Our teaching and quality-control laboratories need a benchtop pH meter with an arm that carries the electrode.
The set comes complete with electrode and beaker, and one person uses it all day with one hand free.

1. Volume: 8,000 sets a year.
2. Reads pH 0 to 14 within ±0.02, up to ±1,200 mV, and the sample's temperature. Samples are water-based, at 10 to 70 °C.
3. With the electrode in its beaker, the set stands within 320 × 400 mm of bench, cables excluded. It weighs no more than 3 kg.
4. The electrode rises at least 150 mm, moves in and out by at least 150 mm, and swings at least 75° from the front to the right.
5. Each of these moves takes less than 5 N. Let go, the head settles by no more than 5 mm.
6. The electrode stays within 5° of upright.
7. At full reach the arm carries 100 g beyond its own electrode, without sinking or tipping the set.
8. The holder takes laboratory electrodes with a 12 mm shaft and 120 mm immersion length, and at least two more probes beside ours. An electrode comes out without tools or unplugging.
9. Sockets fit what we own: BNC for the electrode, 3.5 mm mono jack for temperature, and 5.5 × 2.1 mm barrel for a 12 V wall adapter.
10. The beaker is 250 ml, 70 mm across and 90 mm high, to fit our racks.
11. The visible display is at least 60 × 45 mm. Keys work below 5 N. Spills on the keys must not get in, and the case is wiped with a damp cloth.
12. The electrode needs no refilling. Its tip stays wet between uses, without leaks.

# The design

**What the arm has to do**

The hard part is a light arm that stays where it is left, on a base small enough for the bench. The electrode must leave a 90 mm beaker, travel 150 mm in two directions and stay upright.

A post with a sliding clamp is the simple answer. It lifts well, but 150 mm in and out needs a second slide, so each change of place means two clamps and two hands. A single bar of 200 mm swung through 150 mm of height tilts by 2 × asin(75/200) = 44°, so the user would have to level the electrode each time. I choose two parallelogram sections, one above the other, each with links 200 mm between pivots. Elbow and head then stay level by geometry.

The upper links are pivoted 20 mm apart and fold until they touch, 56.6° above level. The electrode's guard lands on the beaker's floor at 22.7° below level. The lift is 200 × (sin 56.6° + sin 22.7°) = 244 mm. The lower links lean from 32.7° back to 30° forward, which gives 208 mm in and out. Two pegs in arc grooves limit the swing to 90°.

**Staying put at 2 N**

The upper section and electrode weigh about 1.1 N at the head. With the buyer's extra 1 N and the links level, friction alone would have to hold 2.1 × 200 = 420 N mm. A tension spring runs diagonally between the upper links and takes most of the own weight. It is 35 mm free and 79 mm fitted with the electrode in the beaker. At 0.27 N/mm that is 44 × 0.27 = 11.9 N on a 17 mm lever, or about 205 N mm. I estimate the remaining imbalance at 40 N mm.

Friction does the rest. Fibre washers 7 mm across sit on both sides of the clamped eye. At 250 N, an assumed friction of 0.3 and a mean radius of 2.6 mm, two faces give 250 × 0.3 × 2.6 × 2 = 390 N mm, or 2 N at the head. A bare screw would lose that force as the plastic creeps. Disc springs in series, each pressed flatter by 0.1 mm, keep it up: four each at foot and elbow, two at the head. Knobs set the reach and the head's tilt; a lock nut sets the lift once, in the factory.

The links are the arm's stiffness, so they are glass-filled PBT: a 23 × 9 mm channel with 2 mm walls and crossed ribs, because an electrode in a side seat hangs 18 mm off centre and twists them. All four are alike, 32,000 a year, which suits one injection mould with side cores. Play in the eyes turns into droop at the head, so both eyes are reamed to 3.03 mm in one jig for 3 mm pins. The swivel foot is the same material; elbow, wrist and holder head are ABS.

**Not falling over**

A separate stand beside the meter would fit the bench, but it would waste the meter's weight. I put the meter on the stand: its rear feet sit in two dimples of an oval base, 212 × 144 mm, and the arm pivots at the right-hand end, 84 mm from the centre.

The ballast has 10 mm of height under the ABS cover. Concrete at 2.4 g/cm³ would need about 33 mm for the same mass, so it is steel: two like plates of 5 mm, 0.78 kg each, blanked and zinc plated. One lies turned end for end, so its wide holes make room for the washers and screw heads under the other's narrow holes. That saves counterboring a thick plate. The screws and washers clamp only the upper plate, so the lower one is bonded to it with epoxy. Loose, it would stay on the bench when the base tips or is lifted.

Full reach to the front is the worst place: the electrode hangs about 340 mm beyond the outer edge of the front pads, which lies 63 mm from the base's centre line. The plates right the base with 15.3 N × 63 mm = 960 N mm, or 2.8 N at the electrode. The arm's own weight takes off about as much as the meter and cover add, so I estimate that it tips at 2.8 N. A loose lower plate would cost half of that, and the 1.4 N left is less than a hand needs to lower the head.

**An electrode that lifts out sideways**

The holder has a centre hole and two side seats for 12 mm shafts, and an 8 mm front slot. The electrode's 16.5 mm cap drops into a 16.7 mm seat, whose side mouth is only about 14 mm wide. Lifted about 18 mm, the cap clears the seat's wall and the shaft leaves sideways, with its cable still plugged in.

The body is polysulfone tube, 12 mm outside and 9 mm inside, for hot water, acids and alkalis. It is sawn and milled, which needs no mould. Four slots at the tip leave a guard round the glass bulb. Two silicone bungs seal in the gel, so there is nothing to refill. A thermistor passes through the same bungs. For storage, a polypropylene collar with an O-ring slides on the shaft and takes a blown LDPE bottle on a GL18 thread.

**Reading a glass bulb**

At 25 °C a pH unit is 59.16 mV, so ±0.02 pH is 1.2 mV. Sixteen bits over 5 V step by 0.08 mV, which is fine enough. A bulb can have 500 MΩ, so the input needs about 10¹² Ω. The buffer therefore belongs in a guard ring under a tinned steel shield, and its lead plugs in after the board is washed. Converter, buffer and ring aren't in the model yet.

The case is two ABS mouldings with 2.5 mm walls, face sloped at 18°. The lower one forms the pedestal and carries the three sockets. Separate rubber keys would leave joints for spills, so the front is one polyester film with four embossed keys over dome switches. A polycarbonate pane glued behind it closes the 70 × 51 mm window. The display is squeezed between shell and board on contact strips, with no soldered leads.

Sockets, switches, display, pins, screws, springs for the clamps, glass elements and cables are bought.

**Order of assembly**

The two plates are bonded over stepped pins, which line up their holes. Then plates, screws and pads go into the base cover. The arm is pinned together from the foot upwards, then fixed in the base from below with two disc springs, a washer and a screw. In the upper shell go pane, film, display, strips and board; the lower shell follows with its sockets, and four screws close the case. The electrode gets its lower bung with bulb, junction and thermistor, then the upper bung, the gel and last the reference element. Its joints are soldered in the open, 3 mm above the tube, and potted before the cap is glued on. Then the meter goes on the base and the electrode in its seat.

**Check against the brief**

1. 8,000 a year: the moulds and dies suit it; not costed.
2. Accuracy, ranges and sample temperature: to be tested. A step of 0.08 mV is small enough against 1.2 mV, but the circuit has still to be drawn.
3. Bench space: met, about 282 × 353 mm of 320 × 400 mm. Mass: met, 2.5 kg of 3 kg.
4. Travel: met, 244 mm up as set over the beaker, 208 mm in and out, 90° of swing, against 150 mm, 150 mm and 75°.
5. Forces: estimated at 2.4 N to lift, rising to about 4 N at the top, 3.3 N to pull out and 2.5 N to swing; to be tested. With the arm fully raised and drawn in, the grip is 84 mm from the swivel instead of 171 mm, and the swing takes about 2.5 × 171/84 = 5.1 N. That misses the 5 N, so the swivel's disc springs must press less. Settling is estimated at 3 to 4 mm, from play and flexing; to be tested. One hand moves the arm, with no clamp to loosen; the washers' wear in all-day use has to be tested too.
6. Upright within 5°: to be tested. The seat alone may let the electrode lean 2.5°.
7. Extra 100 g, sinking: the upper clamp sees 40 + 200 = 240 N mm and the lower about 185 + 100 = 285 N mm, against 390; to be tested. Tipping: to be tested. With its plates bonded, the base tips at an estimated 2.8 N, against 1 N for the 100 g and about 2.2 N for a hand that lowers the head. The two aren't to be summed, since the 100 g helps the hand.
8. Holder: met; 12.4 mm holes take the 12 mm shafts, three places stay free beside our electrode, against two, and it lifts out by hand, still plugged in.
9. Sockets: met, BNC, 3.5 mm mono jack and 5.5 × 2.1 mm barrel.
10. Beaker: met, 70 × 90 mm; 250 ml fills it to about 75 mm.
11. Display: met, 70 × 51 mm against 60 × 45 mm. Keys: estimated at 3.5 N; to be tested. Spills: film unbroken over the keys; to be tested. Damp cloth: met, as ABS and polyester stand water and the shells' joint faces down.
12. No refilling: met, the gel is sealed in by two bungs. Wet tip: met, the bottle takes in the lowest 43 mm of the shaft, with KCl over bulb and junction. Leaks in storage: to be tested.

One hazard stays open. Even with bonded plates, the base without the meter tips at an estimated 2.2 N at full reach, about what it takes to lower the head. The buyer must be asked whether the arm will ever be used that way; if so, it needs more ballast or front pads further out.

I accept some limits. The electrode must be lifted out of the beaker before the arm swings, and the arm passes the meter with only about 3 mm to spare. Solvents must stay off the ABS.

design.py (build123d, millimetres) builds the pieces and their assembly, and ends with product, the parts list, where each made piece names the folder of its shop programs. Its other words: bodies: what moves as one, the first standing still; joins: how the copies of a body hold; joints: a tree, each at 0 in the pose drawn; stops: copies that meet at the end of a range; loops: pins that close a linkage; springs: their two ends; order: each copy with the way it comes from, and how far; show: about six seconds of the product at work; beside: lies by the product; carries: the load of its use; yearly: how many are made in a year; spec: the ratings, loads, sizes and flows of such a product; harnesses: wires and cables with their ends, holds and runs, cut to length; fills: oil, gas, sand, potting or vacuum in a vessel, not drawn. Part 1 of 2:

FILE: design.py
"""Benchtop pH/mV meter on a weighted base, with a spring-balanced electrode arm."""
from math import acos, degrees, radians, tan

from build123d import *


DRAFT, FINE_DRAFT = 1, 0.5  # on the moulded walls
PILOT, BOSS_D = 2.3, 6  # for ST2.9 screws
UP = (Align.CENTER, Align.CENTER, Align.MIN)
DOWN = (Align.CENTER, Align.CENTER, Align.MAX)

# Meter: x across, y up the sloping face, z out of it
CASE_W, CASE_SIDE, CASE_ARCH, SKIRT = 120, 221.5, 12, 14
SLOPE, NOSE_Z, FOOT_H = 18, 9.5, 1.5
WALL, SHELL_GAP = 2.5, 0.4
PEDESTAL_W, PEDESTAL_END = 110, 213
CASE_SCREWS = [(side * x, y) for x, y in ((45, 36), (36, 222)) for side in (-1, 1)]
FRONT_FEET, REAR_FEET = (45, 13), (38, 162)
OVERLAY_W, OVERLAY_TOP, OVERLAY_LOW, OVERLAY_SAG, OVERLAY_T = 113, 191, 50, 9, 0.254  # 10 mil film
WINDOW_W, WINDOW_H, WINDOW_Y = 70, 51, 137
PANE_LAP, PANE_T = 3, 1
SMALL_KEY, LARGE_KEY = (13, 13), (19, 16.5)
KEYS = [((-20, 83.5), SMALL_KEY), ((0, 92), SMALL_KEY), ((20, 83.5), SMALL_KEY), ((0, 73), LARGE_KEY)]
KEY_ROOM = 1.2  # free film round each key
KEY_PROUD, KEY_DRAFT = 0.5, 25  # the pillow stands clear of its switch, so that a tall one isn't held shut
LCD_W, LCD_H, GLASS_T, STRIP_L, STRIP_T = 78, 62, 1.4, 78, 2.4
GUIDE_W, GUIDE_H = 5, 4  # behind each contact strip
BOARD_W, BOARD_FRONT, BOARD_REAR, BOARD_T, BOARD_DEPTH = 98, 67, 200, 1.6, 10
BOARD_SCREWS = [(side * x, y) for x, y in ((36, 77), (22, 102), (22, 172)) for side in (-1, 1)]  # a pair beside each contact strip
SWITCH_H, SWITCH_TRAVEL = 10, 0.25
PROBE_HEADER, INPUT_JACK, POWER_HEADER = (-37, 187), (-21.8, 184.4), (37, 193)  # under the board
SHIELD_W, SHIELD_L, SHIELD_H, SHIELD_T, SHIELD_R, SHIELD_AT = 26, 18, 3.5, 0.3, 0.3, (-14, 186)
SHIELD_RELIEF, SHIELD_VENT = 1, 2.5
SOCKET_DEPTH, PROBE_X, BNC_X, POWER_X, PLUG_REACH = 30, -17, 3, 28, 52  # rear panel
BNC_D, BNC_THREAD, BNC_FLAT, BNC_STUD_Z, BNC_MOUTH = 9.6, 9.5, 4, 9.5, 13.5  # BNC, 3/8-32 panel thread
JACK_D, JACK_L = 3.5, 14  # 3.5 mm phone jack

# Base
BASE_L, BASE_W, BASE_TOP, BASE_RIM, BASE_Y = 212, 144, 14.5, 2, 128
BASE_EDGE, BASE_FLAT, BASE_FALL = 7, 26, 0.5
BASE_WALL, WEIGHT_T, WEIGHT_INSET = 2, 5, 6  # the weight is two like plates
DIMPLE_D, DIMPLE_H = 10.4, 1  # locate the meter's rear feet
WEIGHT_SCREWS = [(x, y) for x in (-40, 58) for y in (-20, 20)]
BOSS_BORE, SWIVEL_BORE = (6.8, 10.5), (9, 21.5)  # in the weight: the hole above, and the room for the washer below
BASE_PADS = [(x, side * y) for x, y in ((90, 17), (62, 46), (22, 59), (-22, 59), (-80, 32)) for side in (-1, 1)]
SWIVEL_X, SWIVEL_Z, SWIVEL_D, SEAT_D = 84, BASE_TOP + 0.5, 8, 26  # far enough out for the arm to swing past the meter
SWING, SWING_MAX = 12, 90
PEG_D, PEG_R, PEG_H = 5, 8.5, 2  # swivel stops
DISC_H, SWIVEL_DISC_H, WIDE_T, SWIVEL_WASHER_T = 0.6, 0.55, 0.8, 1.25  # disc springs as loaded, and the washers under them

# Arm: x along the reach, y across, z up
LINK_L, LINK_W, LINK_T, LINK_R, LINK_WALL = 200, 23, 9, 3.5, 2
LINK_WINDOW, SLOT_L, LINK_HOLE = (33, 55, 16), 7, (10, 3)
RIB_BAYS, RIB_T, RIB_H = [(3.5, 28, 1), (127.5, 23, 3)], 1.2, 5  # crossed ribs: start, pitch, count
POST_X, POST_W, LIP_L, LIP_T, HOOK_Z = 65, 3, 1, 1.3, -3.4  # spring post
PIN_D, PIN_HOLE, EYE_D, BOLT_HOLE, EAR_R, WASHER_T = 3, 2.96, 3.03, 3.2, 5.5, 0.5  # pins are tight in both cheeks; the links' eyes are reamed
LOWER_PITCH, UPPER_PITCH, STAGGER_ANGLE = 24, 20, 30
LEAN, DROOP, REACH_MAX = 30, 21.5, 30
BRACKET_W, GAP = 30, LINK_W + 2 * WASHER_T
FOOT_W, FOOT_NOSE, FOOT_FLOOR, FOOT_PIVOT = 31, 26.5, 3, Vector(18.5, 7.5)
ELBOW_STEP, WEB = Vector(4.5, 8), 2.5
PLATE_X, PLATE_H, TONGUE_X, TONGUE_T, TONGUE_NOSE = 4.5, 19, 18, 9, 5
HEAD_REAR, HEAD_L, HEAD_W, HEAD_LOW, HEAD_WALL, HEAD_STEP = 6, 75, 32, -14.5, 2, 4.5
HEAD_CROWN = [(0, 11.8), (33, 13.8), (80, 6.8)]
WING_X, WING_W, NOSE_W = 27, 47, 43
CENTRE_X, SLOT_X, SLOT_Y, SEAT_Z = 32.5, 63.5, 18, -10
SHAFT_HOLE, CAP_HOLE, FRONT_SLOT = 12.4, 16.7, 8  # 12.4: hole for a 12 mm laboratory electrode
KNOB_D, KNOB_T, NECK_D, NECK_L = 18, 4.5, 9, 4
STUD_L, STUD_THREAD, ELBOW_DISCS, FOOT_DISCS, HEAD_DISCS = 40, 12, 4, 4, 2
NUT_AF, STUD_SEAT, INSERT_D, INSERT_L, INSERT_FLANGE = 5.5, 4.5, 4, 4, 0.8  # M3
SPRING_D, SPRING_WIRE, SPRING_FREE, SPRING_COILS = 5.5, 0.6, 35, 42
CABLE_D, CLIP_Z = 4.6, 3.5

# Electrode: z from the tip
SHAFT_D, SHAFT_L, TIP_LEAD = 12, 123, 0.5  # 12 x 120 laboratory electrode
GUARD_SLOT, GUARD_L = 4, 12
CAP_D, CAP_L, CAP_TOP = 16.5, 31, 2.5
RELIEF_D, RELIEF_TIP, RELIEF_L, RELIEF_FLANGE = 9, 6, 24, 2
CAP_LAP, CAP_BORE = 12, 10.8  # the tube's length in the cap, and the room above it for the solder joints
BODY_L, RELIEF_Z = SHAFT_L + CAP_LAP, SHAFT_L + CAP_L - CAP_TOP - RELIEF_FLANGE
SHAFT_BORE, BUNG_SEAT, BUNG_H, BUNG_LEAD = 9, 10, 6, 0.5
BUNG_Z = GUARD_L - BUNG_LEAD, BODY_L - BUNG_H  # the guard's slots run past the lower bung's face, so no air stays under it
STEM_D, BULB_D, WIRE_D, WIRE_R, ELEMENT_TOP = 4, 7, 1.5, 3.4, BODY_L + 3
JUNCTION_Z, JUNCTION_L, REFERENCE_L = 8, 12, 100
COLLAR_D, COLLAR_H, COLLAR_BOSS, COLLAR_TOP, COLLAR_Z = 22, 10, 17.5, 12, 36
NECK_THREAD, CAP_THREAD, BOTTLE_PITCH, THREAD_L = 17.8, 18.2, 3, 7  # GL18, DIN 168
LINER_D, LINER_T, RING_W = 18.45, 1, 2.5  # the liner seals the bottle's rim and closes the O-ring's groove
BOTTLE_H, BOTTLE_NECK, BOTTLE_WALL, BOTTLE_AT = 50, 10, 1.5, (54, 236)
BEAKER_D, BEAKER_H, BEAKER_WALL, BEAKER_FOOT, BEAKER_FLOOR = 70, 90, 1.5, 8, 2.5
PUSH_UP_D, PUSH_UP_H = 58, 1

PEDESTAL_Z = BASE_TOP - DIMPLE_H + FOOT_H
SCREW_SEAT, WEIGHT_TOP = FOOT_H + WEIGHT_T, FOOT_H + 2 * WEIGHT_T
SWIVEL_END = SCREW_SEAT - 2 * SWIVEL_DISC_H
LINK_EDGE = LINK_R - LINK_T
STAGGER = Vector(-LOWER_PITCH, 0).rotate(Axis.Z, -STAGGER_ANGLE)
FOOT_PIVOTS = [FOOT_PIVOT, FOOT_PIVOT + STAGGER]
ELBOW_PIVOTS = [Vector(0, 0), ELBOW_STEP, ELBOW_STEP + (0, UPPER_PITCH), STAGGER]
WRIST_PIVOTS = [Vector(0, -UPPER_PITCH / 2), Vector(0, UPPER_PITCH / 2)]


def side(point):
    """A point of the arm's side view, as a place."""
    return Pos(point.X, 0, point.Y)


FACE = Pos(0, 0, NOSE_Z) * Rot(SLOPE, 0, 0)
BOARD = FACE * Pos(0, 0, -BOARD_DEPTH - BOARD_T)
PANEL = Pos(0, PEDESTAL_END, -SKIRT) * Rot(-DRAFT, 0, 0) * Pos(0, 0, SKIRT - SOCKET_DEPTH) * Rot(-90, 0, 0)
BASE = Pos(0, BASE_Y, 0)
FOOT = BASE * Pos(SWIVEL_X, 0, SWIVEL_Z) * Rot(0, 0, SWING - 90)
ELBOW = FOOT * side(FOOT_PIVOT + Vector(0, LINK_L).rotate(Axis.Z, LEAN))
WRIST = ELBOW * side(ELBOW_STEP + WRIST_PIVOTS[1] + Vector(LINK_L, 0).rotate(Axis.Z, -DROOP))
HEAD = WRIST * Pos(TONGUE_X, 0, 0)
TIP = HEAD * Pos(SLOT_X, SLOT_Y, SEAT_Z - SHAFT_L)
REAR_LINK = FOOT * side(FOOT_PIVOTS[1]) * Rot(0, 270 - LEAN, 0)
FRONT_LINK = ELBOW * Rot(0, 90 - LEAN, 0)
TOP_LINK = ELBOW * side(ELBOW_PIVOTS[2]) * Rot(0, DROOP, 0)
UNDER_LINK = WRIST * side(WRIST_PIVOTS[0]) * Rot(0, 180 + DROOP, 0)


def at(place, x=0, y=0, z=0):
    return (place * Pos(x, y, z)).position


def way(place, x=0, y=0, z=0):
    return at(place, x, y, z) - place.position


def level(height):
    """The plane at this height over the bench, in the meter's coordinates."""
    return Plane(FACE.inverse() * Pos(0, 0, height))


def turned(*profile):
    """A round part from its half section (r, z)."""
    with BuildPart() as part:
        with BuildSketch(Plane.XZ):
            Polygon(*profile, align=None)
        revolve()
    return part.part


def ring(bore, outside, low, high):
    return turned((bore / 2, low), (outside / 2, low), (outside / 2, high), (bore / 2, high))


# ---------------------------------------------------------------- meter
def case_block(inset, low, high, floor):
    """The case's outline from low to high, with draft, cut off level at the nose."""
    with BuildPart() as block:
        with BuildSketch(Plane.XY.offset(low)) as plan:
            with BuildLine():
                x, y = CASE_W / 2 - inset, CASE_SIDE - inset
                Polyline((-x, y), (-x, inset), (x, inset), (x, y))
                ThreePointArc((x, y), (0, y + CASE_ARCH), (-x, y))
            make_face()
            fillet(plan.vertices(), 2.5 if inset == 0 else 1.5)
        extrude(amount=high - low, taper=DRAFT)
        split(bisect_by=level(floor))
    return block.part


def overlay_outline(grow=0):
    with BuildSketch() as outline:
        with BuildLine():
            x, low, top = OVERLAY_W / 2 + grow, OVERLAY_LOW - grow, OVERLAY_TOP + grow
            Polyline((-x, low), (-x, top), (x, top), (x, low))
            ThreePointArc((x, low), (0, low - OVERLAY_SAG), (-x, low))
        make_face()
        fillet(outline.vertices(), 1)
    return outline.sketch


def key_outlines(grow=0):
    with BuildSketch() as keys:
        for place, (width, height) in KEYS:
            with Locations(place):
                Circle(width / 2 + grow) if width == height else SlotOverall(width + 2 * grow, height + 2 * grow)
    return keys.sketch


def make_upper_shell():
    ceiling = Plane.XY.offset(-WALL)
    with BuildPart() as shell:
        add(case_block(0, -SKIRT, 0, FOOT_H))
        fillet(shell.faces().sort_by(Axis.Z)[-1].edges(), 1.8)
        add(case_block(WALL, -SKIRT, -WALL, 0), mode=Mode.SUBTRACT)
        with BuildSketch(ceiling), Locations((0, WINDOW_Y)):  # frame round the display
            RectangleRounded(LCD_W + 3.6, LCD_H + 3.6, 1.5)
        extrude(amount=WALL + 0.5 - BOARD_DEPTH, taper=FINE_DRAFT)
        with BuildSketch(Plane.XY.offset(-BOARD_DEPTH)), Locations((0, WINDOW_Y)):
            Rectangle(LCD_W + 0.6, LCD_H + 0.6)
        extrude(amount=BOARD_DEPTH - WALL, taper=FINE_DRAFT, mode=Mode.SUBTRACT)
        for places, depth in ((BOARD_SCREWS, BOARD_DEPTH), (CASE_SCREWS, SKIRT - WALL)):
            with Locations([(x, y, -WALL) for x, y in places]):
                Cone(BOSS_D / 2 - 0.15, BOSS_D / 2, depth - WALL, align=DOWN)
                Cylinder(PILOT / 2, depth - WALL, align=DOWN, mode=Mode.SUBTRACT)
        extrude(overlay_outline(0.2), -OVERLAY_T, mode=Mode.SUBTRACT)
        with BuildSketch(), Locations((0, WINDOW_Y)):
            RectangleRounded(WINDOW_W + 2 * PANE_LAP + 0.4, WINDOW_H + 2 * PANE_LAP + 0.4, 1.2)
        extrude(amount=-OVERLAY_T - PANE_T, mode=Mode.SUBTRACT)
        with BuildSketch():
            add(key_outlines(KEY_ROOM))
            with Locations((0, WINDOW_Y)):
                RectangleRounded(WINDOW_W, WINDOW_H, 0.5)
        extrude(amount=-WALL, mode=Mode.SUBTRACT)
    return shell.part


def pedestal(inset):
    with BuildPart() as block:
        with BuildSketch(Plane.XY.offset(inset - SKIRT)), Locations((0, PEDESTAL_END / 2)):
            RectangleRounded(PEDESTAL_W - 2 * inset * (1 - tan(radians(DRAFT))), PEDESTAL_END - 2 * inset * (1 - tan(radians(DRAFT))), 5 - inset)
        extrude(amount=-60, taper=DRAFT)
        split(bisect_by=level(PEDESTAL_Z + inset))
    return block.part


def bnc_section(grow=0):
    with BuildSketch() as section:
        Circle(BNC_THREAD / 2 + grow)
        split(bisect_by=Plane.XZ.offset(BNC_FLAT + grow), keep=Keep.BOTTOM)
    return section.sketch


def make_lower_shell():
    with BuildPart() as shell:
        add(case_block(WALL + SHELL_GAP, -SKIRT, -WALL, FOOT_H))
        add(case_block(0, WALL - SKIRT, 0, FOOT_H + WALL), mode=Mode.SUBTRACT)
        add(pedestal(0))
        add(pedestal(WALL), mode=Mode.SUBTRACT)
        with Locations([(x, y, -SKIRT) for x, y in CASE_SCREWS]):
            Cylinder(1.7, WALL, align=UP, mode=Mode.SUBTRACT)
        with BuildSketch(Plane(PANEL)):  # socket holes
            with Locations((BNC_X, 0)):
                add(bnc_section(0.1))
            with Locations((PROBE_X, 0)):
                Circle(3.1)
            with Locations((POWER_X, 0)):
                Circle(4.1)
        extrude(amount=2 * WALL, both=True, mode=Mode.SUBTRACT)
    return shell.part


def make_overlay():
    """One closed film; each key is a pillow embossed in it, over a switch."""
    with BuildPart() as overlay:
        with BuildSketch():
            add(overlay_outline())
            with Locations((0, WINDOW_Y)):
                RectangleRounded(WINDOW_W, WINDOW_H, 0.5, mode=Mode.SUBTRACT)
        extrude(amount=OVERLAY_T)
        for z, mode in ((OVERLAY_T, Mode.ADD), (0, Mode.SUBTRACT)):
            extrude(Plane.XY.offset(z) * key_outlines(z * tan(radians(45 - KEY_DRAFT / 2))), KEY_PROUD, taper=KEY_DRAFT, mode=mode)
    return overlay.part


def make_pane():
    with BuildPart() as pane:
        with BuildSketch():
            RectangleRounded(WINDOW_W + 2 * PANE_LAP, WINDOW_H + 2 * PANE_LAP, 1)
        extrude(amount=PANE_T)
    return pane.part


def make_main_board():
    with BuildPart() as board:
        with BuildSketch():
            with Locations((0, (BOARD_FRONT + BOARD_REAR) / 2)):
                Rectangle(BOARD_W, BOARD_REAR - BOARD_FRONT)
            with Locations(BOARD_SCREWS):
                Circle(1.6, mode=Mode.SUBTRACT)
        extrude(amount=BOARD_T)
    return board.part


def make_shield():
    with BuildPart() as shield:
        for plane, span, length in ((Plane.XZ, SHIELD_W, SHIELD_L), (Plane.YZ, SHIELD_L, SHIELD_W)):
            with BuildSketch(plane) as section:
                for inset, mode in ((0, Mode.ADD), (SHIELD_T, Mode.SUBTRACT)):
                    RectangleRounded(span - 2 * inset, 2 * (SHIELD_H - inset), SHIELD_R + SHIELD_T - inset, mode=mode)
                split(bisect_by=Plane.XZ, keep=Keep.BOTTOM)
            extrude(amount=length / 2 - SHIELD_RELIEF, both=True)
        Cylinder(SHIELD_VENT / 2, 2 * SHIELD_H, mode=Mode.SUBTRACT)
    return shield.part


def make_display():  # hangs under its front face
    with BuildPart() as display:
        Box(LCD_W, LCD_H, GLASS_T, align=DOWN)
        Box(LCD_W, LCD_H - 2 * STRIP_T, 2 * GLASS_T, align=DOWN)
    return display.part


def make_contact_strip():  # free height, squeezed by an eighth
    with BuildPart() as strip:
        Box(STRIP_L, STRIP_T, BOARD_DEPTH - WALL - GLASS_T + 0.9, align=UP)
    return strip.part


def make_strip_guide():  # stuck on the display's back; with the shell's frame it makes the strip's channel
    with BuildPart() as guide:
        with BuildSketch():
            RectangleRounded(STRIP_L - 2, GUIDE_W, 1)
        extrude(amount=GUIDE_H)
    return guide.part


def make_switch():
    with BuildPart() as switch:
        Box(6, 6, 3.5, align=UP)
        with GridLocations(7.5, 4.5, 2, 2):
            Box(1.6, 0.7, 0.3, align=UP)
        with Locations((0, 0, 2.5 - SWITCH_TRAVEL)):
            Cylinder(1.8, 2, align=UP, mode=Mode.SUBTRACT)
    return switch.part


def make_bnc_socket():
    with BuildPart() as socket:
        add(turned((0, -14), (1, -14), (1, -9), (0, -9)))
        extrude(bnc_section(), -9)
        add(turned((0, 0), (6.35, 0), (6.35, 1.5), (BNC_D / 2, 1.5), (BNC_D / 2, BNC_MOUTH), (4.15, BNC_MOUTH), (4.15, 4.5), (0, 4.5)))
        with Locations((0, 0, BNC_STUD_Z)), PolarLocations(4.9, 2), Locations(Rot(0, 90, 0)):
            Cylinder(1, 1.2)
        with Locations((0, 3.8, -9)):  # earth tag
            Box(2.5, 0.5, 5, align=DOWN)
    return socket.part


def make_bnc_plug():  # its contact fingers press in the socket's bore
    return turned((0, 4.7), (4.17, 4.7), (4.17, BNC_MOUTH), (5.5, BNC_MOUTH), (5.5, 17), (4.5, 17), (4.5, 19.1), (5.5, 19.1), (5.5, 22), (4.5, 22),
                  (4.5, PLUG_REACH - 2), (3, PLUG_REACH), (0, PLUG_REACH))


def make_bnc_sleeve():
    """Drawn locked: each stud lies at the end of a quarter-turn slot."""
    with BuildPart() as sleeve:
        add(turned((4.9, 5), (7, 5), (7, 19), (4.6, 19), (4.6, 17), (5.6, 17), (5.6, BNC_MOUTH - 0.5), (4.9, BNC_MOUTH - 0.5)))
        for angle in (-90, 90):
            with BuildSketch(Plane.XZ.rotated((0, 0, angle))), Locations((6, BNC_STUD_Z)):
                Rectangle(4, 2.1)
            revolve(revolution_arc=90, mode=Mode.SUBTRACT)
        with Locations((0, 0, BNC_STUD_Z)):
            Cylinder(1.05, 15, rotation=(0, 90, 0), mode=Mode.SUBTRACT)
        with BuildSketch(Plane.XZ), Locations((0, BNC_STUD_Z - 4)):
            SlotCenterToCenter(8, 2.1, rotation=90)
        extrude(amount=8, both=True, mode=Mode.SUBTRACT)
    return sleeve.part


def make_probe_socket():
    with BuildPart() as socket:
        add(turned((JACK_D / 2 - 0.02, 2), (4.5, 2), (4.5, 0), (3, 0), (3, -14), (0, -14), (0, 1.5 - JACK_L), (JACK_D / 2 - 0.02, 1.5 - JACK_L)))
        with Locations((0, 0, -14)), GridLocations(4, 0, 2, 1):
            Box(0.4, 2, 4, align=DOWN)
    return socket.part


def make_probe_plug():
    return turned((0, 2 - JACK_L), (1, 2 - JACK_L), (JACK_D / 2, 3 - JACK_L), (JACK_D / 2, 2), (4.25, 2), (4.25, PLUG_REACH - 2), (2.5, PLUG_REACH), (0, PLUG_REACH))


def make_power_socket():  # 5.5 x 2.1 barrel socket
    return turned((0, -13), (3.25, -13), (3.25, -8), (4, -8), (4, 0), (5, 0), (5, 2), (2.85, 2), (2.85, -7), (1, -7), (1, 1), (0, 1))


# ---------------------------------------------------------------- base
def base_dome(inset):
    radius, top, edge = BASE_L / 2 - inset, BASE_TOP - inset, BASE_EDGE - inset
    with BuildPart() as dome:
        with BuildSketch(Plane.XZ) as section:
            Polygon((0, BASE_RIM), (radius, BASE_RIM), (radius - 0.3, top - BASE_FALL * 1.3), (BASE_L / 2 - BASE_FLAT, top), (0, top), align=None)
            fillet(section.vertices().sort_by_distance((radius, top))[0], edge)
        revolve()
        scale(by=(1, (BASE_W / 2 - inset) / radius, 1))
    return dome.part


def make_base_cover():
    under, boss_end = BASE_TOP - BASE_WALL, SCREW_SEAT + 0.3
    dimples = [(s * REAR_FEET[0], REAR_FEET[1] - BASE_Y) for s in (-1, 1)]
    stop_lag = 1.3  # degrees that the peg's play adds at each end of its groove
    with BuildPart() as cover:
        add(base_dome(0))
        add(base_dome(BASE_WALL), mode=Mode.SUBTRACT)
        with Locations((SWIVEL_X, 0, WEIGHT_TOP)):
            Cone(SEAT_D / 2 + 0.1, SEAT_D / 2, SWIVEL_Z - WEIGHT_TOP, align=UP)
        with BuildSketch(Plane.XY.offset(WEIGHT_TOP)):  # lands on the weight
            with Locations(WEIGHT_SCREWS):
                Circle(BOSS_D / 2 + 1.2)
            with Locations(dimples):
                Circle(DIMPLE_D / 2 + 1)
            Rectangle(BASE_L / 2, 1.3)
            with GridLocations(2 * REAR_FEET[0] - 24, 0, 2, 1):
                Rectangle(1.3, BASE_W * 0.65)
        extrude(amount=under - WEIGHT_TOP + 0.3)
        with Locations([(x, y, BASE_TOP) for x, y in dimples]):
            Cone(DIMPLE_D / 2 - 0.5, DIMPLE_D / 2, DIMPLE_H, align=DOWN, mode=Mode.SUBTRACT)
        with Locations([(x, y, boss_end) for x, y in WEIGHT_SCREWS]):
            Cone(BOSS_D / 2 - 0.1, BOSS_D / 2, WEIGHT_TOP - boss_end, align=UP)
            Cylinder(PILOT / 2, BASE_TOP - 1.3 - boss_end, align=UP, mode=Mode.SUBTRACT)
        with Locations((SWIVEL_X, 0, SWIVEL_Z)):
            Cylinder(SWIVEL_D / 2 + 0.1, SWIVEL_Z, align=DOWN, mode=Mode.SUBTRACT)
        with BuildSketch(Plane.XY.offset(SWIVEL_Z)):  # grooves for the stop pegs
            for start in (90, 270):
                with BuildLine() as track:
                    CenterArc((SWIVEL_X, 0), PEG_R, start + stop_lag, SWING_MAX - 2 * stop_lag)
                SlotArc(track.edge(), PEG_D + 0.4)
        extrude(amount=-PEG_H - 0.2, mode=Mode.SUBTRACT)
    return cover.part


def make_base_weight():
    """The lower plate lies turned end for end, so that its wide holes are counterbores to the upper one's narrow holes."""
    with BuildPart() as weight:
        with BuildSketch():
            Ellipse(BASE_L / 2 - WEIGHT_INSET, BASE_W / 2 - WEIGHT_INSET)
            for places, bores in ((WEIGHT_SCREWS, BOSS_BORE), ([(SWIVEL_X, 0)], SWIVEL_BORE)):
                for end, bore in zip((1, -1), bores):
                    with Locations([(end * x, y) for x, y in places]):
                        Circle(bore / 2, mode=Mode.SUBTRACT)
        extrude(amount=WEIGHT_T)
    return weight.part


# ---------------------------------------------------------------- arm
def make_link(eye=EYE_D):
    """A channel with an eye at each end, cross-ribbed against twist; the spring hooks on a post beside the window."""
    start, end, width = LINK_WINDOW
    inside = LINK_R - LINK_WALL
    with BuildPart() as link:
        with BuildSketch(Plane.XZ):
            with Locations((LINK_L / 2, 0)):
                SlotCenterToCenter(LINK_L, 2 * LINK_R)
            Polygon((0, 0), (12, LINK_EDGE), (LINK_L - 12, LINK_EDGE), (LINK_L, 0), align=None)
        extrude(amount=LINK_W / 2, both=True)
        with BuildSketch(), Locations((LINK_L / 2, 0)):
            Rectangle(LINK_L + 2 * LINK_T, LINK_W)
        extrude(amount=LINK_T, both=True, taper=FINE_DRAFT, mode=Mode.INTERSECT)
        with BuildSketch(Plane.XY.offset(LINK_EDGE)), Locations((LINK_L / 2, 0)):
            RectangleRounded(LINK_L - 2 * LINK_R - 0.5, LINK_W - 2 * LINK_WALL, 1)
        extrude(amount=LINK_T - LINK_WALL, taper=DRAFT, mode=Mode.SUBTRACT)
        for first, pitch, count in RIB_BAYS:
            diagonal = Vector(pitch, LINK_W - 2 * LINK_WALL + 0.5)
            for n in range(2 * count):
                with BuildSketch(Plane.XY.offset(inside)), Locations((first + pitch * (n // 2 + 0.5), 0)):
                    Rectangle(diagonal.length, RIB_T, rotation=(-1) ** n * diagonal.get_angle(Vector(1, 0)))
                extrude(amount=-RIB_H, taper=FINE_DRAFT)
        with BuildSketch(Plane.XY.offset(inside)):
            with Locations((end + 0.75, 0)):
                Rectangle(1.5, LINK_W - LINK_WALL)
            with Locations((POST_X + POST_W / 2, 0)):
                Circle(POST_W / 2)
        extrude(amount=-LINK_T + LINK_WALL, taper=FINE_DRAFT)
        with Locations((POST_X + (POST_W / 2 - LIP_L) / 2, 0, LINK_EDGE)):  # lip that keeps the hook on
            Box(LIP_L + POST_W / 2, POST_W - 1, LIP_T, align=UP)
        with BuildSketch(Plane.XY.offset(inside)):
            with Locations(((start + end) / 2, 0)):
                Rectangle(end - start, width)
            with Locations((LINK_HOLE[0], 0)):
                Circle(LINK_HOLE[1] / 2)
            with Locations((POST_X + (POST_W / 2 - SLOT_L) / 2, 0)):
                Rectangle(SLOT_L + POST_W / 2, POST_W + 1)
            with Locations((POST_X + POST_W / 2, 0)):
                Circle(POST_W / 2, mode=Mode.SUBTRACT)
        extrude(amount=LINK_WALL, mode=Mode.SUBTRACT)
        with Locations((0, 0, 0), (LINK_L, 0, 0)):
            Cylinder(eye / 2, LINK_W, rotation=(90, 0, 0), mode=Mode.SUBTRACT)
    return link.part


def jaw(point, opens):
    """The room between two cheeks: GAP wide at this point of the side view, with draft toward `opens`."""
    reach, flare = 60, 60 * tan(radians(FINE_DRAFT))
    with BuildPart() as room:
        with BuildSketch(Plane((point.X, 0, point.Y), x_dir=(0, 1, 0), z_dir=Vector(0, 1, 0).cross(Vector(opens)))):
            Polygon((flare - GAP / 2, -reach), (GAP / 2 - flare, -reach), (GAP / 2 + flare, reach), (-GAP / 2 - flare, reach), align=None)
        extrude(amount=reach, both=True)
    return room.part


FOOT_JAW, ELBOW_JAW, WRIST_JAW, HEAD_JAW = (FOOT_PIVOTS[1], (0, 0, 1)), (ELBOW_PIVOTS[2], (0, 0, -1)), (Vector(0, 0), (-1, 0, 0)), (Vector(0, 0), (0, 0, 1))


def bracket(cheek, web, width, room, pins, bolts=()):
    """Two cheeks joined by a web, with tight holes for pins and clear ones for bolts."""
    with BuildPart() as part:
        extrude(Plane.XZ * cheek, width / 2, both=True)
        add(jaw(*room), mode=Mode.SUBTRACT)
        extrude(Plane.XZ * web, width / 2, both=True)
        for places, d in ((pins, PIN_HOLE), (bolts, BOLT_HOLE)):
            for place in places:
                with Locations(side(place)):
                    Cylinder(d / 2, width, rotation=(90, 0, 0), mode=Mode.SUBTRACT)
    return part.part


def insert_hole(width):
    """Opens the left cheek's bolt hole for the knob's insert."""
    with BuildPart() as hole:
        Cylinder(INSERT_D / 2, width, rotation=(90, 0, 0), align=UP)
    return hole.part


def make_foot():
    front, rear = FOOT_PIVOTS
    with BuildSketch() as cheek:
        Polygon(rear, (4 - SEAT_D / 2, -EAR_R), front - STAGGER * 0.8, align=None)
        offset(amount=EAR_R)
        Polygon((-20, 0), (FOOT_NOSE, 0), (FOOT_NOSE - 0.7, 40), (-20, 40), align=None, mode=Mode.INTERSECT)
    with BuildSketch() as web:  # floor, and a wall that stops the front link at full reach
        heel = front + Vector(LINK_R, 0).rotate(Axis.Z, -REACH_MAX)
        lean = Vector(0, 1).rotate(Axis.Z, -REACH_MAX)
        crest = heel + lean * 5
        Polygon((-SEAT_D / 2, 0), (crest.X + 1.3, 0), crest + (1, 0), crest, heel + lean * 0.5, (heel.X, FOOT_FLOOR), (0.1 - SEAT_D / 2, FOOT_FLOOR), align=None)
    pin_l = SWIVEL_Z - SWIVEL_END
    with BuildPart() as foot:
        add(bracket(cheek.sketch, web.sketch, FOOT_W, FOOT_JAW, [front], [rear]))
        add(side(rear) * insert_hole(FOOT_W), mode=Mode.SUBTRACT)
        Cone(SWIVEL_D / 2 - 0.1, SWIVEL_D / 2, pin_l, align=DOWN)
        Cone(PILOT / 2 + 0.1, PILOT / 2, pin_l, align=DOWN, mode=Mode.SUBTRACT)
        with PolarLocations(PEG_R, 2):
            Cylinder(PEG_D / 2, PEG_H, align=DOWN)
    return foot.part


ELBOW_ROOF = side(STAGGER) * Rot(0, -(ELBOW_PIVOTS[2] - STAGGER).get_angle(Vector(1, 0)), 0) * Pos(0, 0, EAR_R)


def make_elbow():
    low, under, top, rear = ELBOW_PIVOTS
    with BuildSketch() as cheek:
        Polygon(*ELBOW_PIVOTS, align=None)
        offset(amount=EAR_R)
    with BuildSketch() as web:
        along = (top - rear).normalized()
        out = along.rotate(Axis.Z, 90)
        a, b = rear + along * 4, top - along * 4
        Polygon(a + out * (EAR_R - WEB), b + out * (EAR_R - WEB), b + out * EAR_R + along * 1.7, a + out * EAR_R + along * 1.2, align=None)
    with BuildPart() as elbow:
        add(bracket(cheek.sketch, web.sketch, BRACKET_W, ELBOW_JAW, [low, under, rear], [top]))
    return elbow.part


def make_wrist():
    with BuildSketch() as web:
        with Locations((PLATE_X + WEB / 2, 0)):
            Rectangle(WEB, PLATE_H)
    with BuildSketch() as cheek:
        SlotCenterToCenter(UPPER_PITCH, 2 * EAR_R, rotation=90)
    root = PLATE_X + WEB
    with BuildPart() as wrist:
        add(bracket(cheek.sketch, web.sketch, BRACKET_W, WRIST_JAW, WRIST_PIVOTS))
        with BuildSketch(Plane.YZ.offset(root)):
            RectangleRounded(LINK_W + 2 * (TONGUE_X - root) * tan(radians(FINE_DRAFT)), TONGUE_T, 0.6)
        extrude(amount=TONGUE_X + TONGUE_NOSE - root, taper=FINE_DRAFT)
        with BuildSketch(Plane.YZ.offset(PLATE_X)):  # cored from behind
            RectangleRounded(LINK_W - 2 * WEB, TONGUE_T - 2 * HEAD_WALL, 1)
        extrude(amount=TONGUE_X - PLATE_X - LINK_R, taper=DRAFT, mode=Mode.SUBTRACT)
        with Locations((TONGUE_X, 0, 0)):
            Cylinder(BOLT_HOLE / 2, BRACKET_W, rotation=(90, 0, 0), mode=Mode.SUBTRACT)
    return wrist.part


def head_block(inset):
    """The holder's crowned body; with an inset, the room under it."""
    with BuildPart() as crown:
        for drop, width in ((HEAD_STEP, 2 * WING_W), (0, HEAD_W - 2 * inset)):
            with BuildPart():
                with BuildSketch(Plane.XZ):
                    with BuildLine():
                        arc = ThreePointArc(*[(x, z - drop - inset) for x, z in HEAD_CROWN])
                        Polyline(arc @ 0, (HEAD_CROWN[0][0], HEAD_LOW), (HEAD_CROWN[2][0], HEAD_LOW), arc @ 1)
                    make_face()
                extrude(amount=width, both=True)
                with BuildSketch(Plane.XY.offset(HEAD_LOW)):
                    Rectangle(3 * HEAD_L, width + 0.4)
                extrude(amount=HEAD_L / 2, taper=FINE_DRAFT, mode=Mode.INTERSECT)
    with BuildPart() as block:
        with BuildSketch(Plane.XY.offset(HEAD_LOW)) as plan:
            half = [(HEAD_REAR, HEAD_W / 2), (WING_X, WING_W / 2), (SLOT_X, WING_W / 2), (SLOT_X, NOSE_W / 2), (HEAD_L, NOSE_W / 2)]
            Polygon(*[(x, -y) for x, y in half], *half[::-1], align=None)
            if inset:
                offset(amount=-inset, kind=Kind.INTERSECTION)
                with GridLocations(0, 2 * SLOT_Y, 1, 2), Locations((SLOT_X, 0)):
                    Circle(CAP_HOLE / 2 + inset, mode=Mode.SUBTRACT)
            for x, y, width, angle in (*[(SLOT_X, s * SLOT_Y, SHAFT_HOLE, s * 90) for s in (-1, 1)], (HEAD_L - FRONT_SLOT / 2, 0, FRONT_SLOT, 0)):
                with Locations(Pos(x, y) * Rot(0, 0, angle) * Pos(width, 0)):
                    SlotCenterToCenter(2 * width, width + 2 * inset, mode=Mode.SUBTRACT)
            if inset:  # rounds the room's corners
                offset(amount=-0.9)
                offset(amount=0.9)
        extrude(amount=HEAD_L / 2, taper=FINE_DRAFT)
        add(crown.part, mode=Mode.INTERSECT)
    return block.part


def make_head():
    """Each side seat closes round the cap; raised out of it, the electrode leaves sideways with its collar on."""
    depth = HEAD_CROWN[1][1] + 1 - SEAT_Z
    with BuildPart() as room:
        add(head_block(HEAD_WALL))
        with Locations((CENTRE_X, 0, HEAD_LOW)):
            Cone(CAP_HOLE / 2 + HEAD_WALL - 0.2, CAP_HOLE / 2 + HEAD_WALL + 0.2, depth + SEAT_Z - HEAD_LOW, align=UP, mode=Mode.SUBTRACT)
        with BuildSketch(Plane.XY.offset(HEAD_LOW)), Locations((CENTRE_X / 2, 0)):  # rib behind the tilt stop
            Rectangle(CENTRE_X, 1)
        extrude(amount=depth + SEAT_Z - HEAD_LOW, taper=-FINE_DRAFT, mode=Mode.SUBTRACT)
    with BuildPart() as head:
        with BuildSketch(Plane.XZ):
            Circle(EAR_R - 0.5)
            with Locations(((HEAD_REAR + 1) / 2, 0)):
                Rectangle(HEAD_REAR + 1, 2 * EAR_R - 1)
        extrude(amount=HEAD_W / 2, both=True)
        add(jaw(*HEAD_JAW), mode=Mode.SUBTRACT)
        add(head_block(0))
        add(room.part, mode=Mode.SUBTRACT)
        with Locations((CENTRE_X, 0, SEAT_Z), (SLOT_X, SLOT_Y, SEAT_Z), (SLOT_X, -SLOT_Y, SEAT_Z)):  # seats for the electrode's cap
            Cone(CAP_HOLE / 2, CAP_HOLE / 2 + depth * tan(radians(FINE_DRAFT)), depth, align=UP, mode=Mode.SUBTRACT)
        with Locations((CENTRE_X, 0, HEAD_LOW)):
            Cone(SHAFT_HOLE / 2, SHAFT_HOLE / 2 + 0.05, SEAT_Z - HEAD_LOW, align=UP, mode=Mode.SUBTRACT)
        Cylinder(BOLT_HOLE / 2, HEAD_W, rotation=(90, 0, 0), mode=Mode.SUBTRACT)
        add(insert_hole(HEAD_W), mode=Mode.SUBTRACT)
    return head.part


def make_stud():
    """DIN 931 M3 bolt, its origin under the head; the eye turns on its plain shank."""
    with BuildPart() as stud:
        with BuildSketch():
            RegularPolygon(NUT_AF / 2, 6, major_radius=False)
        extrude(amount=2)
        Cylinder(PIN_D / 2, STUD_L, align=DOWN)
    return stud.part


def make_knob():
    with BuildPart() as knob:
        with BuildSketch(Plane.XY.offset(NECK_L)):
            Circle(KNOB_D / 2)
            with PolarLocations(KNOB_D / 2, 4, start_angle=20):
                Circle(2, mode=Mode.SUBTRACT)
        extrude(amount=KNOB_T, taper=DRAFT)
        fillet(knob.edges().group_by(Axis.Z)[-1], 0.5)
        Cone(NECK_D / 2 - 0.15, NECK_D / 2, NECK_L, align=UP)
        add(Pos(0, 0, STUD_SEAT) * make_stud(), mode=Mode.SUBTRACT)
    return knob.part


HOOKS = [at(place, POST_X - SPRING_WIRE / 2 - 0.1, 0, HOOK_Z) for place in (TOP_LINK, UNDER_LINK)]
SPRING_L = (HOOKS[1] - HOOKS[0]).length


def make_spring():
    """The coils are drawn as a tube, with the eye of a hook through each end."""
    eye = SPRING_D / 2 - SPRING_WIRE
    with BuildPart() as spring:
        add(ring(2 * eye, SPRING_D, 0, SPRING_L))
        with Locations((0, 0, POST_W / 2), (0, 0, SPRING_L - POST_W / 2)):
            Box(POST_W + 0.5, SPRING_D, 2 * eye + 1, mode=Mode.SUBTRACT)
    return spring.part


def make_cable_clip():
    with BuildPart() as clip:
        with BuildSketch(Plane.YZ):
            Rectangle(6, 1, align=(Align.CENTER, Align.MIN))
            with Locations((0, CLIP_Z)):
                Circle(CABLE_D / 2 + 0.9)
                Circle(CABLE_D / 2, mode=Mode.SUBTRACT)
                Rectangle(CABLE_D - 1.4, CABLE_D, align=(Align.CENTER, Align.MIN), mode=Mode.SUBTRACT)
        extrude(amount=4, both=True)
    return clip.part


# ---------------------------------------------------------------- electrode and beaker
def make_electrode_body():
    with BuildPart() as body:
        with BuildSketch():
            Circle(SHAFT_D / 2)
            Circle(SHAFT_BORE / 2, mode=Mode.SUBTRACT)
        extrude(amount=BODY_L)
        chamfer(body.edges().group_by(Axis.Z)[0].sort_by(SortBy.RADIUS)[-1], TIP_LEAD)
        with Locations((0, 0, 0), (0, 0, BUNG_Z[1])):  # each bung stops on a shoulder
            Cylinder(BUNG_SEAT / 2, BUNG_Z[0] + BUNG_H, align=UP, mode=Mode.SUBTRACT)
        for plane in (Plane.XZ, Plane.YZ):  # the slotted guard round the bulb
            with BuildSketch(plane):
                Rectangle(GUARD_SLOT, 2 * GUARD_L)
            extrude(amount=SHAFT_D, both=True, mode=Mode.SUBTRACT)
    return body.part


def make_electrode_cap():
    bore, ceiling, flare = SHAFT_D / 2 + 0.08, CAP_L - CAP_TOP, tan(radians(FINE_DRAFT))
    with BuildPart() as cap:
        add(turned((bore + flare * CAP_LAP, 0), (CAP_D / 2, 0), (CAP_D / 2 - flare * CAP_L, CAP_L - 1), (6.5, CAP_L - 1), (6.5, CAP_L), (RELIEF_D / 2 - 0.15, CAP_L),
                   (RELIEF_D / 2 - 0.15, ceiling), (CAP_BORE / 2, ceiling), (CAP_BORE / 2 + 0.15, CAP_LAP), (bore, CAP_LAP)))
        fillet([cap.edges().filter_by(GeomType.CIRCLE).filter_by_position(Axis.Z, z, z).sort_by(SortBy.RADIUS)[-1] for z in (CAP_L - 1, CAP_L)], 0.8)
    return cap.part


def make_strain_relief():
    neck = RELIEF_FLANGE + CAP_TOP
    return turned((CABLE_D / 2 + 0.3, 0), (CAP_BORE / 2 - 0.1, 0), (CAP_BORE / 2 - 0.1, RELIEF_FLANGE), (RELIEF_D / 2, RELIEF_FLANGE), (RELIEF_D / 2, neck),
                  (RELIEF_TIP / 2, neck + RELIEF_L), (CABLE_D / 2, neck + RELIEF_L))


def make_bung():  # drawn free; the body squeezes it by a seventh
    with BuildPart() as bung:
        Cylinder(BUNG_SEAT / 2 + 0.4, BUNG_H, align=UP)
        chamfer(bung.edges().filter_by(GeomType.CIRCLE), BUNG_LEAD)
        Cylinder(STEM_D / 2 - 0.1, BUNG_H, align=UP, mode=Mode.SUBTRACT)
        with GridLocations(2 * WIRE_R, 0, 2, 1):
            Cylinder(WIRE_D / 2 - 0.05, BUNG_H, align=UP, mode=Mode.SUBTRACT)
        chamfer([edge for edge in bung.edges().filter_by(GeomType.CIRCLE) if edge.radius < STEM_D / 2], 0.25)
    return bung.part


def make_half_cell():
    with BuildPart() as cell:
        Sphere(BULB_D / 2)
        Cylinder(STEM_D / 2, ELEMENT_TOP - BULB_D / 2 - 2, align=UP)
    return cell.part


def rod(d, length):
    return turned((0, 0), (d / 2, 0), (d / 2, length), (0, length))


def make_collar():
    """The storage bottle's cap. Its liner snaps in behind the thread's crest, under the O-ring."""
    groove, low, high = SHAFT_D / 2 + 1.65, THREAD_L + LINER_T, THREAD_L + LINER_T + RING_W
    with BuildPart() as collar:
        add(turned((CAP_THREAD / 2, 0), (COLLAR_D / 2, 0), (COLLAR_D / 2 - 0.15, COLLAR_H), (COLLAR_BOSS / 2, COLLAR_H), (COLLAR_BOSS / 2, COLLAR_TOP), (SHAFT_HOLE / 2, COLLAR_TOP),
                   (SHAFT_HOLE / 2, high), (groove, high), (groove, low), (LINER_D / 2, low), (LINER_D / 2, THREAD_L), (CAP_THREAD / 2, THREAD_L - 0.2)))
        fillet([collar.edges().filter_by(GeomType.CIRCLE).filter_by_position(Axis.Z, z, z).sort_by(SortBy.RADIUS)[-1] for z in (COLLAR_H, COLLAR_TOP)], 1)
    return collar.part


def make_collar_liner():
    return ring(SHAFT_HOLE, LINER_D, 0, LINER_T)


def bottle_body(inset, top):
    neck, wall, shoulder = NECK_THREAD / 2 - inset, COLLAR_D / 2 - inset, BOTTLE_H - BOTTLE_NECK - inset / 3
    with BuildPart() as body:
        add(turned((0, inset), (wall, inset), (wall, shoulder - 3), (neck, shoulder), (neck, top), (0, top)))
        fillet(body.edges().group_by(Axis.Z)[0], 3 - inset)
    return body.part


def make_storage_bottle():  # keeps the tip in KCl; it stands behind the meter while the electrode is in use
    with BuildPart() as bottle:
        add(bottle_body(0, BOTTLE_H))
        add(bottle_body(BOTTLE_WALL, BOTTLE_H), mode=Mode.SUBTRACT)
    return bottle.part


def make_o_ring():
    with BuildPart() as o_ring:
        Torus(6.75, 1)
    return o_ring.part


def beaker_profile(inset, floor, top):
    """(r, z, corner radius) from the axis to the rim."""
    r = BEAKER_D / 2 - inset
    return [(0, floor + PUSH_UP_H, 0), (PUSH_UP_D / 2 - 3, floor + PUSH_UP_H, 3), (PUSH_UP_D / 2, floor, 3),
            (r - 1, floor, 3 - inset / 2), (r - 1, BEAKER_FOOT - 1, 4), (r, BEAKER_FOOT + 2, 4), (r, top, 0)]


BEAKER_OUTSIDE, BEAKER_INSIDE = beaker_profile(0, 0, BEAKER_H), beaker_profile(BEAKER_WALL, BEAKER_FLOOR, BEAKER_H + 1)


def make_beaker():
    with BuildPart() as beaker:
        with BuildSketch(Plane.XZ):
            for profile, mode in ((BEAKER_OUTSIDE, Mode.ADD), (BEAKER_INSIDE, Mode.SUBTRACT)):
                with BuildSketch(mode=mode) as half:
                    Polygon(*[point[:2] for point in profile], (0, profile[-1][1]), align=None)
                    for r, z, corner in profile[1:-1]:
                        fillet(half.vertices().sort_by_distance((r, z))[0], corner)
        revolve()
    return beaker.part


# ---------------------------------------------------------------- standard parts
def make_screw(length):  # ST2.9 pan head
    with BuildPart() as screw:
        add(turned((0, -length), (0.3, -length), (1.45, 2.3 - length), (1.45, 0), (2.75, 0), (2.75, 1.2), (1.7, 2.4), (0, 2.4)))
        with Locations((0, 0, 2.4)):
            Box(2.8, 0.7, 1.5, align=DOWN, mode=Mode.SUBTRACT)
            Box(0.7, 2.8, 1.5, align=DOWN, mode=Mode.SUBTRACT)
    return screw.part


def make_nut(d, across, height, collar=0):
    with BuildPart() as nut:
        with BuildSketch():
            RegularPolygon(across / 2, 6, major_radius=False)
        extrude(amount=height)
        Cylinder(across / 2 - 0.2, height + collar, align=UP)
        Cylinder(d / 2, height + collar, align=UP, mode=Mode.SUBTRACT)
    return nut.part


def make_pin():  # the knurl, 3.25 over its crests, is drawn plain
    end, knurl = BRACKET_W / 2, PIN_D / 2 + 0.04
    return turned((0, -end), (PIN_D / 2 - 0.3, -end), (PIN_D / 2, 0.5 - end), (PIN_D / 2, end - 3), (knurl, end - 3), (knurl, end), (0, end))


def make_insert():  # its knurl is drawn plain
    low = INSERT_FLANGE - INSERT_L
    return turned((PIN_D / 2, low), (INSERT_D / 2, low), (INSERT_D / 2, 0), (4, 0), (4, INSERT_FLANGE), (PIN_D / 2, INSERT_FLANGE))


def make_rubber_foot(d, height):
    return turned((0, 0), (0, -height), (0.42 * d, -height), (d / 2, 0))

FLIP, RIGHT, LEFT = Rot(180, 0, 0), Rot(-90, 0, 0), Rot(90, 0, 0)
BNC, PROBE, POWER = (FACE * PANEL * Pos(x, 0, 0) for x in (BNC_X, PROBE_X, POWER_X))
FOOT_CLAMP, ELBOW_CLAMP = FOOT * side(FOOT_PIVOTS[1]), ELBOW * side(ELBOW_PIVOTS[2])
# each clamp: a wide washer on the cheek, then disc springs in series under the knob or lock nut
CLAMPS = [(FOOT_CLAMP, FOOT_W, FOOT_DISCS), (HEAD, HEAD_W, HEAD_DISCS), (ELBOW_CLAMP, BRACKET_W, ELBOW_DISCS)]
STACKS = [[place * RIGHT * Pos(0, 0, width / 2 + WIDE_T + n * DISC_H) for n in range(discs + 1)] for place, width, discs in CLAMPS]
KNOBS = [stack[-1] * Pos(0, 0, WASHER_T) for stack in STACKS[:2]]
PINS = [FOOT * side(FOOT_PIVOTS[0]), *[ELBOW * side(ELBOW_PIVOTS[i]) for i in (0, 3, 1)], *[WRIST * side(p) for p in WRIST_PIVOTS]]
CLIPS = [*[TOP_LINK * Pos(x, LINK_W / 2, 0) * RIGHT for x in (145, 60)], REAR_LINK * Pos(160, 0, LINK_R), REAR_LINK * Pos(70, LINK_W / 2, 0) * RIGHT]
GUARD, BEAKER = TIP * Rot(0, 0, 20), Pos(TIP.position.X, TIP.position.Y, 0)

if __name__ == "__main__":
    weight, base_screw, short_screw, long_screw = make_base_weight(), make_screw(6.5), make_screw(8), make_screw(9.5)
    switch, plunger, strip, guide = make_switch(), rod(3.5, SWITCH_H - 2.5), make_contact_strip(), make_strip_guide()
    link, knob, stud, bung, clip = make_link(), make_knob(), make_stud(), make_bung(), make_cable_clip()
    pin, insert, pad = make_pin(), make_insert(), make_rubber_foot(10, FOOT_H)
    washer, wide_washer, disc, large_disc = ring(BOLT_HOLE, 7, 0, WASHER_T), ring(BOLT_HOLE, 9, 0, WIDE_T), ring(BOLT_HOLE, 8, 0, DISC_H), ring(8.2, 16, 0, SWIVEL_DISC_H)
    assembly = Compound(children=[
        BASE * make_base_cover(),  # Base cover-1
        *[BASE * Pos(0, 0, z) * Rot(0, 0, turn) * weight for z, turn in ((SCREW_SEAT, 0), (FOOT_H, 180))],  # Base weight
        *[BASE * Pos(x, y, FOOT_H) * pad for x, y in BASE_PADS],  # Base pad
        *[BASE * Pos(x, y, SCREW_SEAT) * FLIP * wide_washer for x, y in WEIGHT_SCREWS],  # Wide washer
        *[BASE * Pos(SWIVEL_X, 0, SCREW_SEAT - n * SWIVEL_DISC_H) * FLIP * large_disc for n in (0, 1)],  # Swivel disc spring
        BASE * Pos(SWIVEL_X, 0, SWIVEL_END) * FLIP * ring(BOLT_HOLE, 20, 0, SWIVEL_WASHER_T),  # Swivel washer-1
        *[BASE * Pos(x, y, SCREW_SEAT - WIDE_T) * FLIP * base_screw for x, y in WEIGHT_SCREWS],  # Base screw
        *[BOARD * Pos(x, y, 0) * FLIP * short_screw for x, y in BOARD_SCREWS],  # Short screw
        *[FACE * Pos(x, y, -SKIRT) * FLIP * long_screw for x, y in CASE_SCREWS],  # Long screw
        BASE * Pos(SWIVEL_X, 0, SWIVEL_END - SWIVEL_WASHER_T) * FLIP * long_screw,  # Long screw-5
        FACE * make_upper_shell(),  # Upper shell-1
        FACE * make_lower_shell(),  # Lower shell-1
        *[Pos(s * x, y, z) * pad for (x, y), z in ((FRONT_FEET, FOOT_H), (REAR_FEET, PEDESTAL_Z)) for s in (-1, 1)],  # Case foot
        FACE * Pos(0, 0, -OVERLAY_T) * make_overlay(),  # Overlay-1
        FACE * Pos(0, WINDOW_Y, -OVERLAY_T - PANE_T) * make_pane(),  # Pane-1
        FACE * Pos(0, WINDOW_Y, -WALL) * make_display(),  # Display-1
        *[BOARD * Pos(0, WINDOW_Y + s * (LCD_H - STRIP_T) / 2, BOARD_T) * strip for s in (-1, 1)],  # Contact strip
        *[FACE * Pos(0, WINDOW_Y + s * ((LCD_H - GUIDE_W) / 2 - STRIP_T), -WALL - 2 * GLASS_T - GUIDE_H) * guide for s in (-1, 1)],  # Strip guide
        BOARD * make_main_board(),  # Main board-1
        BOARD * Pos(*SHIELD_AT, BOARD_T) * make_shield(),  # Shield-1
        *[BOARD * Pos(x, y, BOARD_T) * switch for (x, y), _ in KEYS],  # Switch
        *[BOARD * Pos(x, y, BOARD_T + 2.5) * plunger for (x, y), _ in KEYS],  # Switch plunger
        BNC * make_bnc_socket(),  # BNC socket-1
        BNC * Pos(0, 0, -WALL) * FLIP * make_nut(BNC_THREAD, 12.7, 2.4),  # BNC nut-1
        BNC * make_bnc_plug(),  # BNC plug-1
        BNC * make_bnc_sleeve(),  # BNC sleeve-1
        PROBE * make_probe_socket(),  # Probe socket-1
        PROBE * Pos(0, 0, -WALL) * FLIP * make_nut(6, 8, 2),  # Probe socket nut-1
        PROBE * make_probe_plug(),  # Probe plug-1
        POWER * make_power_socket(),  # Power socket-1
        POWER * Pos(0, 0, -WALL) * FLIP * make_nut(8, 13, 4),  # Power socket nut-1
        FOOT * make_foot(),  # Swivel foot-1
        *[place * link for place in (REAR_LINK, FRONT_LINK, TOP_LINK, UNDER_LINK)],  # Link
        ELBOW * make_elbow(),  # Elbow-1
        WRIST * make_wrist(),  # Wrist-1
        HEAD * make_head(),  # Holder head-1
        *[place * RIGHT * pin for place in PINS],  # Pivot pin
        *[place * turn * Pos(0, 0, LINK_W / 2) * washer for place in (FOOT_CLAMP, ELBOW_CLAMP, HEAD) for turn in (LEFT, RIGHT)],  # Friction washer
        *[place * RIGHT * Pos(0, 0, width / 2) * wide_washer for place, width, _ in CLAMPS],  # Wide washer
        ELBOW_CLAMP * LEFT * Pos(0, 0, BRACKET_W / 2) * wide_washer,  # Wide washer-8
        ELBOW_CLAMP * LEFT * Pos(0, 0, BRACKET_W / 2 + WIDE_T) * stud,  # Friction screw-1
        *[place * disc for stack in STACKS for place in stack[:-1]],  # Disc spring
        STACKS[2][-1] * make_nut(3, NUT_AF, 2.4, 1.6),  # Lock nut-1
        *[place * knob for place in KNOBS],  # Knob
        *[place * Pos(0, 0, STUD_SEAT) * stud for place in KNOBS],  # Knob stud
        *[place * FLIP * washer for place in KNOBS],  # Knob washer
        *[place * LEFT * Pos(0, 0, width / 2) * insert for place, width, _ in CLAMPS[:2]],  # Knob insert
        Plane(HOOKS[0], x_dir=way(FOOT, y=1), z_dir=HOOKS[1] - HOOKS[0]).location * make_spring(),  # Upper spring-1
        *[place * clip for place in CLIPS],  # Cable clip
        GUARD * make_electrode_body(),  # Electrode body-1
        TIP * Pos(0, 0, SHAFT_L) * make_electrode_cap(),  # Electrode cap-1
        TIP * Pos(0, 0, RELIEF_Z) * make_strain_relief(),  # Strain relief-1
        *[GUARD * Pos(0, 0, z) * bung for z in BUNG_Z],  # Bung
        GUARD * Pos(0, 0, BULB_D / 2 + 2) * make_half_cell(),  # Glass half cell-1
        GUARD * Pos(WIRE_R, 0, JUNCTION_Z) * rod(WIRE_D, JUNCTION_L),  # Junction-1
        GUARD * Pos(WIRE_R, 0, ELEMENT_TOP - REFERENCE_L) * rod(WIRE_D, REFERENCE_L),  # Reference element-1
        GUARD * Pos(-WIRE_R, 0, JUNCTION_Z) * rod(WIRE_D, ELEMENT_TOP - JUNCTION_Z),  # Thermistor-1
        TIP * Pos(0, 0, COLLAR_Z) * make_collar(),  # Collar-1
        TIP * Pos(0, 0, COLLAR_Z + THREAD_L) * make_collar_liner(),  # Collar liner-1
        TIP * Pos(0, 0, COLLAR_Z + THREAD_L + LINER_T + RING_W / 2) * make_o_ring(),  # Collar ring-1
        Pos(*BOTTLE_AT, 0) * make_storage_bottle(),  # Storage bottle-1
        BEAKER * make_beaker(),  # Beaker-1
    ])

PLASTIC = "#b6b6dc plastic"


def made(name, material, finish=PLASTIC, **more):
    return {name: {"folder": name.lower().replace(" ", "_"), "material": material, "finish": finish, **more}}


def bought(name, what, finish=None, **more):
    return {name: {"bought": what, **({"finish": finish} if finish else {}), **more}}


def thread(male, d, pitch, low, high):
    return [{"male": male, "d": d, "pitch": pitch, "from": [0, 0, low], "to": [0, 0, high]}]


def copies(name, *numbers):
    return [f"{name}-{n}" for n in numbers]


pieces = (
